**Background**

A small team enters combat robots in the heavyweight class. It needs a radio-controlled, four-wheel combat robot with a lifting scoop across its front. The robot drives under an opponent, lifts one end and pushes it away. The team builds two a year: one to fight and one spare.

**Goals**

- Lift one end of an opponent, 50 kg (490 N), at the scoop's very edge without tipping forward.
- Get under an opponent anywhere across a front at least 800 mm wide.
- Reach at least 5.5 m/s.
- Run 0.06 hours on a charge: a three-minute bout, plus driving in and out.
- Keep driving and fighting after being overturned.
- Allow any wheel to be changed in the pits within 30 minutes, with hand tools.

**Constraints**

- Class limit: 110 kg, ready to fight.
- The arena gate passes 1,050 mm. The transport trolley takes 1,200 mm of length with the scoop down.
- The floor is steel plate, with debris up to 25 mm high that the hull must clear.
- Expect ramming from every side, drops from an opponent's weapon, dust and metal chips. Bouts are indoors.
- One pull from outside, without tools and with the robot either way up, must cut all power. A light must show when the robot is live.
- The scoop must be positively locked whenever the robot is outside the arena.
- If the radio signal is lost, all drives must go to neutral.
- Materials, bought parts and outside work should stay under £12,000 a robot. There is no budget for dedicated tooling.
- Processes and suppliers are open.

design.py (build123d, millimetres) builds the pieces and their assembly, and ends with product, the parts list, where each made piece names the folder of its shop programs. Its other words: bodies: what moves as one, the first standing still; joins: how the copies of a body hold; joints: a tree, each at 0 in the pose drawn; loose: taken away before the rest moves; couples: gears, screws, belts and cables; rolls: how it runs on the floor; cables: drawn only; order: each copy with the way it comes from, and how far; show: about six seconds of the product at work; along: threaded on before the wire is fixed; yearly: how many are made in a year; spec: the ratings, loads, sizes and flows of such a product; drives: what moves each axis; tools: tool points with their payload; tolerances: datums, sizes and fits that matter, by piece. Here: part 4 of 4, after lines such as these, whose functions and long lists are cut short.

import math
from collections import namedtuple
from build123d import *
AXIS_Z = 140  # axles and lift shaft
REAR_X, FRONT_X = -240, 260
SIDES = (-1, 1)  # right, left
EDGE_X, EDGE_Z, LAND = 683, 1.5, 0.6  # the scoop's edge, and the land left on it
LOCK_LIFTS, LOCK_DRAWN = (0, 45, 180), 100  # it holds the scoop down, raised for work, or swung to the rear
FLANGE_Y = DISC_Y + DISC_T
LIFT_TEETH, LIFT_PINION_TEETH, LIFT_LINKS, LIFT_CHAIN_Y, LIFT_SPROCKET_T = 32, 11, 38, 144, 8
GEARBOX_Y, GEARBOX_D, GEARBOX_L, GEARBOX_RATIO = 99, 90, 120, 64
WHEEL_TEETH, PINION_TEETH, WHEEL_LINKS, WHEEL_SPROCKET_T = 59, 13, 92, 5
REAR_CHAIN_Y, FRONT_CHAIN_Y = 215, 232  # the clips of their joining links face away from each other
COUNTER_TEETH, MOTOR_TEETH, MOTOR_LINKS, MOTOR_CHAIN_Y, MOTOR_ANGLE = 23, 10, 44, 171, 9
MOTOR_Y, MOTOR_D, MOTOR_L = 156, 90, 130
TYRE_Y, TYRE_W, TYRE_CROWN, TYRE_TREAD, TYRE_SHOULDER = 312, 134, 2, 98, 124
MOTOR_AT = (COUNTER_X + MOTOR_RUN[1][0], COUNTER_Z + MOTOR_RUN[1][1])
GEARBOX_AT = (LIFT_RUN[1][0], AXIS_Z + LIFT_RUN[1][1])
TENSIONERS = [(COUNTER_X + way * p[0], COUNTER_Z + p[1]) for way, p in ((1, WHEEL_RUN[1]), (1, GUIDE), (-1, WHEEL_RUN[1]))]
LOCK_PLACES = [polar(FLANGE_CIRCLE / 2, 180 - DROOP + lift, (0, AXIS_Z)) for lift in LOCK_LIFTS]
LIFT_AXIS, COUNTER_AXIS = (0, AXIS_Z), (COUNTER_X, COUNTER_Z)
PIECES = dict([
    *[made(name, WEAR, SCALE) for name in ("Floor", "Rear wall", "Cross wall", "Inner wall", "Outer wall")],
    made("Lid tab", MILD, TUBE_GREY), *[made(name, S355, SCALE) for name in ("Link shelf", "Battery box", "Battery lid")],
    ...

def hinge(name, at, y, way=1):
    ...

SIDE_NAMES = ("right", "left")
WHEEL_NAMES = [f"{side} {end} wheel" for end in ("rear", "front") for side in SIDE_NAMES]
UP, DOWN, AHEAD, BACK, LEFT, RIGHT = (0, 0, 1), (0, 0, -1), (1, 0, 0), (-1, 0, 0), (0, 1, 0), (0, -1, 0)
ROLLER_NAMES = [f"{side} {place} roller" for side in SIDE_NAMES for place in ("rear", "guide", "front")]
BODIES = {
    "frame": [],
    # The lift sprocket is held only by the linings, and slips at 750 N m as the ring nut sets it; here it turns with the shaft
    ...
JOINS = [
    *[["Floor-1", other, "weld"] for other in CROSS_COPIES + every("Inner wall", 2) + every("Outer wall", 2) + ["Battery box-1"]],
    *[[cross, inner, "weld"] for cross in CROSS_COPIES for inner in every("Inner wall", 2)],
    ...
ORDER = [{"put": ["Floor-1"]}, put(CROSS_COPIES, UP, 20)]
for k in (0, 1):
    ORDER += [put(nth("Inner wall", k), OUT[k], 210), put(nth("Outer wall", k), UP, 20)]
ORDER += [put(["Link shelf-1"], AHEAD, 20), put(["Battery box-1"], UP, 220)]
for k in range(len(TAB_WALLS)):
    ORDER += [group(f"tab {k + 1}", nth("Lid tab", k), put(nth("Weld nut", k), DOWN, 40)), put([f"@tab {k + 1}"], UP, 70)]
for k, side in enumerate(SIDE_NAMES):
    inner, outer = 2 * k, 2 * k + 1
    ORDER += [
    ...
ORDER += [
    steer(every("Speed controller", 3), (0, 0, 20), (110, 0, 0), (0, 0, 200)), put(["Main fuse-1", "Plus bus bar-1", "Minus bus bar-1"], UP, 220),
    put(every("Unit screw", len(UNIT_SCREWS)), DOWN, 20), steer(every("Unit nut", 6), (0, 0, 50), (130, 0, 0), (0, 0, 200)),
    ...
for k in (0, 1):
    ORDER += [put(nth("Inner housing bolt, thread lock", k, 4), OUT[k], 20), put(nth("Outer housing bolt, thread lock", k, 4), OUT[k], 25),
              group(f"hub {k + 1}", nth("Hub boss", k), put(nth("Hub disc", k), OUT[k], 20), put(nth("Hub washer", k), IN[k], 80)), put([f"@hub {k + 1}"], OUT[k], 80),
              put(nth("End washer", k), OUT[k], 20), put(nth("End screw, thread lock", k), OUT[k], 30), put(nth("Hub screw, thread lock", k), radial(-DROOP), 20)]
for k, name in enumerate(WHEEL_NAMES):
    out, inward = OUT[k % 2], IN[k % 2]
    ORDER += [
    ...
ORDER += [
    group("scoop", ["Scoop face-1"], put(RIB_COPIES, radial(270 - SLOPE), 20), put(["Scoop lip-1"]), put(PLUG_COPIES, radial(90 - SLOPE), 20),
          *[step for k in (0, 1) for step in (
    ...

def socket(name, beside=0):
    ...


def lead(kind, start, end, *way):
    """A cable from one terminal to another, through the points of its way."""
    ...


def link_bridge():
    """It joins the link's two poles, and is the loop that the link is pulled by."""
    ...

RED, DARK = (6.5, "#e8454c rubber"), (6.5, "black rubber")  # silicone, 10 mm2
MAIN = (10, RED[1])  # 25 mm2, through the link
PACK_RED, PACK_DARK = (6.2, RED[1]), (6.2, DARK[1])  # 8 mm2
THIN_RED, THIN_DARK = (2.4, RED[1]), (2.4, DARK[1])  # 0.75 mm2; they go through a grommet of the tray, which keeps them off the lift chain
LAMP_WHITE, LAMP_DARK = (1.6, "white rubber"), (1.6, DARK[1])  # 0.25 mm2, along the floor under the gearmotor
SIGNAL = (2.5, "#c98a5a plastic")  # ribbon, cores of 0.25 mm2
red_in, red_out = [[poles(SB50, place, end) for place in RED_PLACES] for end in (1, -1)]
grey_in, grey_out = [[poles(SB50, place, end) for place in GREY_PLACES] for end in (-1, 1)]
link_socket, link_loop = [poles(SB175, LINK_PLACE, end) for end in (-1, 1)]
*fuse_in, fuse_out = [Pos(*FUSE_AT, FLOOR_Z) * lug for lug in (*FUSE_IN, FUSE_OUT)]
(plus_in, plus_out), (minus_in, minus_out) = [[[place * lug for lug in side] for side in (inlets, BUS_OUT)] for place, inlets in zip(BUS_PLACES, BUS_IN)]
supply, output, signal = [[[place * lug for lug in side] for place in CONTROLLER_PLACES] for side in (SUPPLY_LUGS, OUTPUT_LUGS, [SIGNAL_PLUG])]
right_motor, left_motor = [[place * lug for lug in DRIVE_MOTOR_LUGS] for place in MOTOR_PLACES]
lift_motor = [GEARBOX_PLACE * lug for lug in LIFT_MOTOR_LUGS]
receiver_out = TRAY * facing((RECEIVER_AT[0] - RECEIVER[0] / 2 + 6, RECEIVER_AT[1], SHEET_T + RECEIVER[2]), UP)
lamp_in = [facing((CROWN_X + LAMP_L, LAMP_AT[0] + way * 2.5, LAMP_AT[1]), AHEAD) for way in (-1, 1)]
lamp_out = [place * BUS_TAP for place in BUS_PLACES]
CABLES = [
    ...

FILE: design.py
    lead(PACK_RED, red_out[1][0], fuse_in[0], (-121, 77, 189), (-103, 84, 166), (-79, 81, 141), (-49, 75, 116), (-17, 79, 93), (9, 80, 74), (29, 69, 60)),
    lead(PACK_RED, red_out[3][0], fuse_in[1], (-37, 88, 186), (-35, 77, 147), (-33, 65, 129), (-25, 59, 103), (0, 73, 84), (32, 80, 74), (58, 72, 61)),
    lead(PACK_DARK, red_out[0][1], minus_in[0], (-179, 45, 187), (-153, 44, 166), (-117, 28, 157), (-84, 20, 140), (-57, 23, 119)),
    lead(PACK_DARK, red_out[2][1], minus_in[1], (-63, 88, 190), (-51, 84, 156), (-28, 67, 118)),
    lead(MAIN, fuse_out, link_socket[0], (44, -77, 65), (23, -86, 89), (-7, -64, 109), (-38, -21, 121), (-79, 19, 149), (-132, 46, 155)),
    link_bridge(),
    lead(MAIN, link_socket[1], plus_in[0], (-136, 11, 160), (-92, -10, 159), (-53, -38, 150), (-20, -67, 123)),
    lead(RED, plus_out[0], supply[0][0], (-69, -109, 53), (-113, -85, 50), (-158, -60, 48)),
    lead(RED, plus_out[1], supply[1][0], (-51, -78, 49), (-51, -28, 46), (-70, -5, 49), (-111, 7, 50), (-158, 11, 49)),

    lead(RED, plus_out[2], supply[2][0], (-47, -64, 58), (-49, -24, 65), (-57, 17, 63), (-83, 48, 55), (-117, 64, 48), (-159, 78, 47)),
    lead(DARK, minus_out[0], supply[0][1], (-58, 0, 58), (-93, -10, 52), (-144, -11, 47)),
    lead(DARK, minus_out[1], supply[1][1], (-70, 35, 52), (-118, 46, 50), (-164, 58, 48)),
    lead(DARK, minus_out[2], supply[2][1], (-61, 64, 53), (-99, 77, 47), (-157, 70, 61), (-173, 81, 62), (-188, 121, 51)),
    lead(RED, output[0][0], grey_in[0][0], (-205, -46, 118), (-169, -63, 145), (-129, -82, 160), (-88, -103, 170), (-45, -123, 181), (0, -141, 192), (49, -156, 204),
         (102, -164, 215), (159, -161, 224)),
    lead(DARK, output[0][1], grey_in[0][1], (-213, -32, 119), (-181, -53, 146), (-138, -69, 157), (-95, -97, 161), (-56, -126, 175), (-15, -143, 194), (35, -150, 210),
         (92, -152, 218), (148, -148, 224)),
    lead(RED, output[1][0], grey_in[1][0], (-193, 10, 128), (-144, -10, 154), (-93, -22, 166), (-49, -38, 173), (-6, -58, 183), (40, -73, 196), (90, -77, 210),
         (137, -66, 222)),
    lead(DARK, output[1][1], grey_in[1][1], (-203, 39, 122), (-166, 16, 147), (-126, -2, 161), (-85, -17, 171), (-44, -30, 180), (-4, -43, 189), (37, -54, 200),
         (79, -60, 211), (123, -54, 222)),
    lead(RED, output[2][0], grey_in[2][0], (-203, 88, 121), (-163, 72, 146), (-122, 57, 151), (-86, 42, 142), (-54, 27, 124), (-19, 13, 111), (21, 3, 113),
         (61, -1, 136), (95, 1, 174), (129, 13, 212)),
    lead(DARK, output[2][1], grey_in[2][1], (-209, 108, 122), (-173, 83, 149), (-124, 65, 154), (-82, 48, 140), (-44, 32, 119), (-4, 19, 109), (37, 11, 119),
         (74, 10, 150), (108, 18, 195)),
    lead(RED, grey_out[0][0], right_motor[0], (257, -36, 231), (233, -21, 236), (207, -29, 235), (189, -45, 229), (170, -55, 217), (149, -55, 202), (128, -46, 181)),
    lead(DARK, grey_out[0][1], right_motor[1], (250, -26, 225), (233, -7, 224), (209, -11, 224), (189, -59, 223), (178, -67, 217), (158, -65, 202), (143, -49, 182)),
    lead(RED, grey_out[2][0], left_motor[0], (230, 136, 220), (243, 136, 192), (230, 116, 170), (193, 85, 181), (155, 55, 190)),
    lead(DARK, grey_out[2][1], left_motor[1], (211, 143, 220), (220, 146, 199), (215, 132, 179), (193, 104, 174), (164, 78, 182), (131, 52, 182)),
    lead(RED, grey_out[1][0], lift_motor[1], (237, 86, 235), (258, 109, 208), (256, 86, 174), (234, 43, 167), (206, -3, 172), (175, -53, 180), (128, -118, 186),
         (42, -177, 211), (-43, -182, 233), (-67, -186, 220), (-75, -186, 197), (-75, -185, 173), (-84, -188, 149), (-97, -189, 124), (-101, -178, 105)),
    lead(DARK, grey_out[1][1], lift_motor[0], (225, 80, 233), (241, 114, 216), (247, 107, 181), (236, 59, 174), (219, 5, 175), (192, -46, 175), (161, -94, 183),
         (120, -147, 198), (38, -185, 217), (-53, -188, 236), (-73, -187, 227), (-82, -186, 201), (-83, -188, 180), (-96, -190, 150), (-113, -188, 121),
         (-120, -178, 105)),
    lead(THIN_RED, plus_out[3], socket("supply", -2.54), (-40, -33, 82), (-52, 4, 118), (-69, 59, 173), (-74, 75, 189), (-79, 87, 201), (-101, 95, 206)),
    lead(THIN_DARK, minus_out[3], socket("supply", 2.54), (-41, 77, 91), (-52, 83, 124), (-64, 89, 161), (-75, 95, 192), (-84, 97, 199)),
    lead(LAMP_WHITE, lamp_out[0], lamp_in[0], (-36, -40, 40.5), (-42, 8, 40.5), (-66, 38, 40.5), (-115, 55, 40.5), (-173, 72, 40.5), (-196, 100, 40.5),
         (-197, 132, 40.5), (-198, 146, 43), (-201, 152, 66), (-208, 152, 105), (-226, 160, 150), (-243, 170, 192)),
    lead(LAMP_DARK, lamp_out[1], lamp_in[1], (-114, 62, 40.5), (-168, 78, 40.5), (-190, 103, 40.5), (-191.5, 132, 40.5), (-192.5, 147, 43), (-195, 154, 66),
         (-203, 155, 105), (-222, 164, 151), (-241, 175, 193)),
    lead(SIGNAL, receiver_out, socket("receiver"), (-83, -29, 237), (-97, 8, 234), (-119, 43, 221)),
    lead(SIGNAL, socket("right"), signal[0][0], (-242, 78, 201), (-262, 72, 180), (-268, 68, 152), (-261, 52, 130), (-249, 30, 118), (-234, 10, 102)),
    lead(SIGNAL, socket("lift"), signal[1][0], (-231, 102, 202), (-246, 97, 181), (-245, 89, 148), (-234, 78, 112)),
    lead(SIGNAL, socket("left"), signal[2][0], (-229, 130, 197), (-237, 134, 167), (-232, 135, 123)),
]

DRIVE_RATIO = WHEEL_TEETH / PINION_TEETH * COUNTER_TEETH / MOTOR_TEETH
LIFT_RATIO = GEARBOX_RATIO * LIFT_TEETH / LIFT_PINION_TEETH
MOTOR_SPEED = 4900 * 44.4 / 48 * 6  # degrees a second on the packs' voltage

product = {
    "name": "Four-wheel heavyweight combat robot with a lifting scoop",
    "yearly": 2,
    "pieces": PIECES,
    "bodies": BODIES,
    "joins": JOINS,
    "joints": [
        hinge("lift", LIFT_AXIS, 0, -1), hinge("lift pinion", GEARBOX_AT, LIFT_CHAIN_Y, -1),
        *[hinge(name, ((REAR_X, FRONT_X)[k // 2], AXIS_Z), SIDES[k % 2] * TYRE_Y) for k, name in enumerate(WHEEL_NAMES)],
        *[hinge(f"{name} countershaft", COUNTER_AXIS, side * REAR_CHAIN_Y) for name, side in zip(SIDE_NAMES, SIDES)],
        *[hinge(f"{name} motor", MOTOR_AT, side * MOTOR_Y) for name, side in zip(SIDE_NAMES, SIDES)],
        *[hinge(name, TENSIONERS[k % 3], SIDES[k // 3] * (FRONT_CHAIN_Y if k % 3 == 2 else REAR_CHAIN_Y)) for k, name in enumerate(ROLLER_NAMES)],
        {"name": "locking pin", "type": "slide", "on": "frame", "moves": "locking pin", "at": [LOCK_PLACES[0][0], FLANGE_Y, LOCK_PLACES[0][1]], "axis": list(LEFT),
         "range": [0, LOCK_DRAWN], "loose": True},
    ],
    "couples": [
        {"follows": "lift pinion", "drive": "lift", "between": ["Lift pinion-1", "Lift sprocket-1"], "belt": "Lift chain-1"},
        *[couple for k, side in enumerate(SIDE_NAMES, 1) for couple in (
            {"follows": f"{side} countershaft", "drive": f"{side} rear wheel", "between": [f"Twin pinion-{k}", f"Wheel sprocket-{k}"], "belt": f"Wheel chain-{k}"},
            {"follows": f"{side} front wheel", "drive": f"{side} countershaft", "between": [f"Wheel sprocket-{k + 2}", f"Twin pinion-{k}"], "belt": f"Wheel chain-{k + 2}"},
            {"follows": f"{side} motor", "drive": f"{side} countershaft", "between": [f"Motor sprocket-{k}", f"Countershaft sprocket-{k}"], "belt": f"Motor chain-{k}"})],
    ],
    "drives": [
        {"joint": "lift", "by": ["Lift gearmotor-1", "Gearmotor shaft-1"], "rated": 420, "peak": 750, "speed": round(MOTOR_SPEED / LIFT_RATIO)},  # the clutch slips at the peak
        *[{"joint": f"{side} rear wheel", "by": [f"Drive motor-{k}", f"Motor shaft-{k}"], "rated": 38, "peak": 130, "speed": round(MOTOR_SPEED / DRIVE_RATIO)}
          for k, side in enumerate(SIDE_NAMES, 1)],
    ],
    "rolls": {"along": [1, 0, 0], "wheels": [[name, f"Tyre-{k}"] for k, name in enumerate(WHEEL_NAMES, 1)]},
    # One end of an opponent, at the very edge.
    "tools": [{"on": "Scoop face-1", "at": [EDGE_X, 0, EDGE_Z], "payload_kg": 50}],
    "cables": CABLES,
    "order": ORDER,
    "show": [
        {"move": {"locking pin": LOCK_DRAWN}, "seconds": 0.5},
        {"move": {"roll": 500}, "seconds": 1.2},
        {"move": {"lift": 40}, "seconds": 0.8},
        {"move": {"roll": 900}, "seconds": 1},
        {"move": {"lift": 180}, "seconds": 1.3},
        {"move": {"lift": 0, "roll": 0}, "seconds": 1.8},
        {"move": {"locking pin": 0}, "seconds": 0.5},
    ],
    # The mass is an estimate: with leads and welds it is just under the class limit of 110 kg. A bout lasts three minutes.
    "spec": {"grams": 108000, "volts": 44.4, "watts": 3500, "run_hours": 0.06, "use": "vehicle", "g2_per_hz": 0.04,
             "loads": [{"on": "Scoop face-1", "newtons": 490, "way": list(DOWN), "at": [EDGE_X, 0, EDGE_Z]}]},
    "tolerances": {"together": [["Arm flange", "Hub disc"], ["Gearbox mount", "Gearbox brace"]]},
}
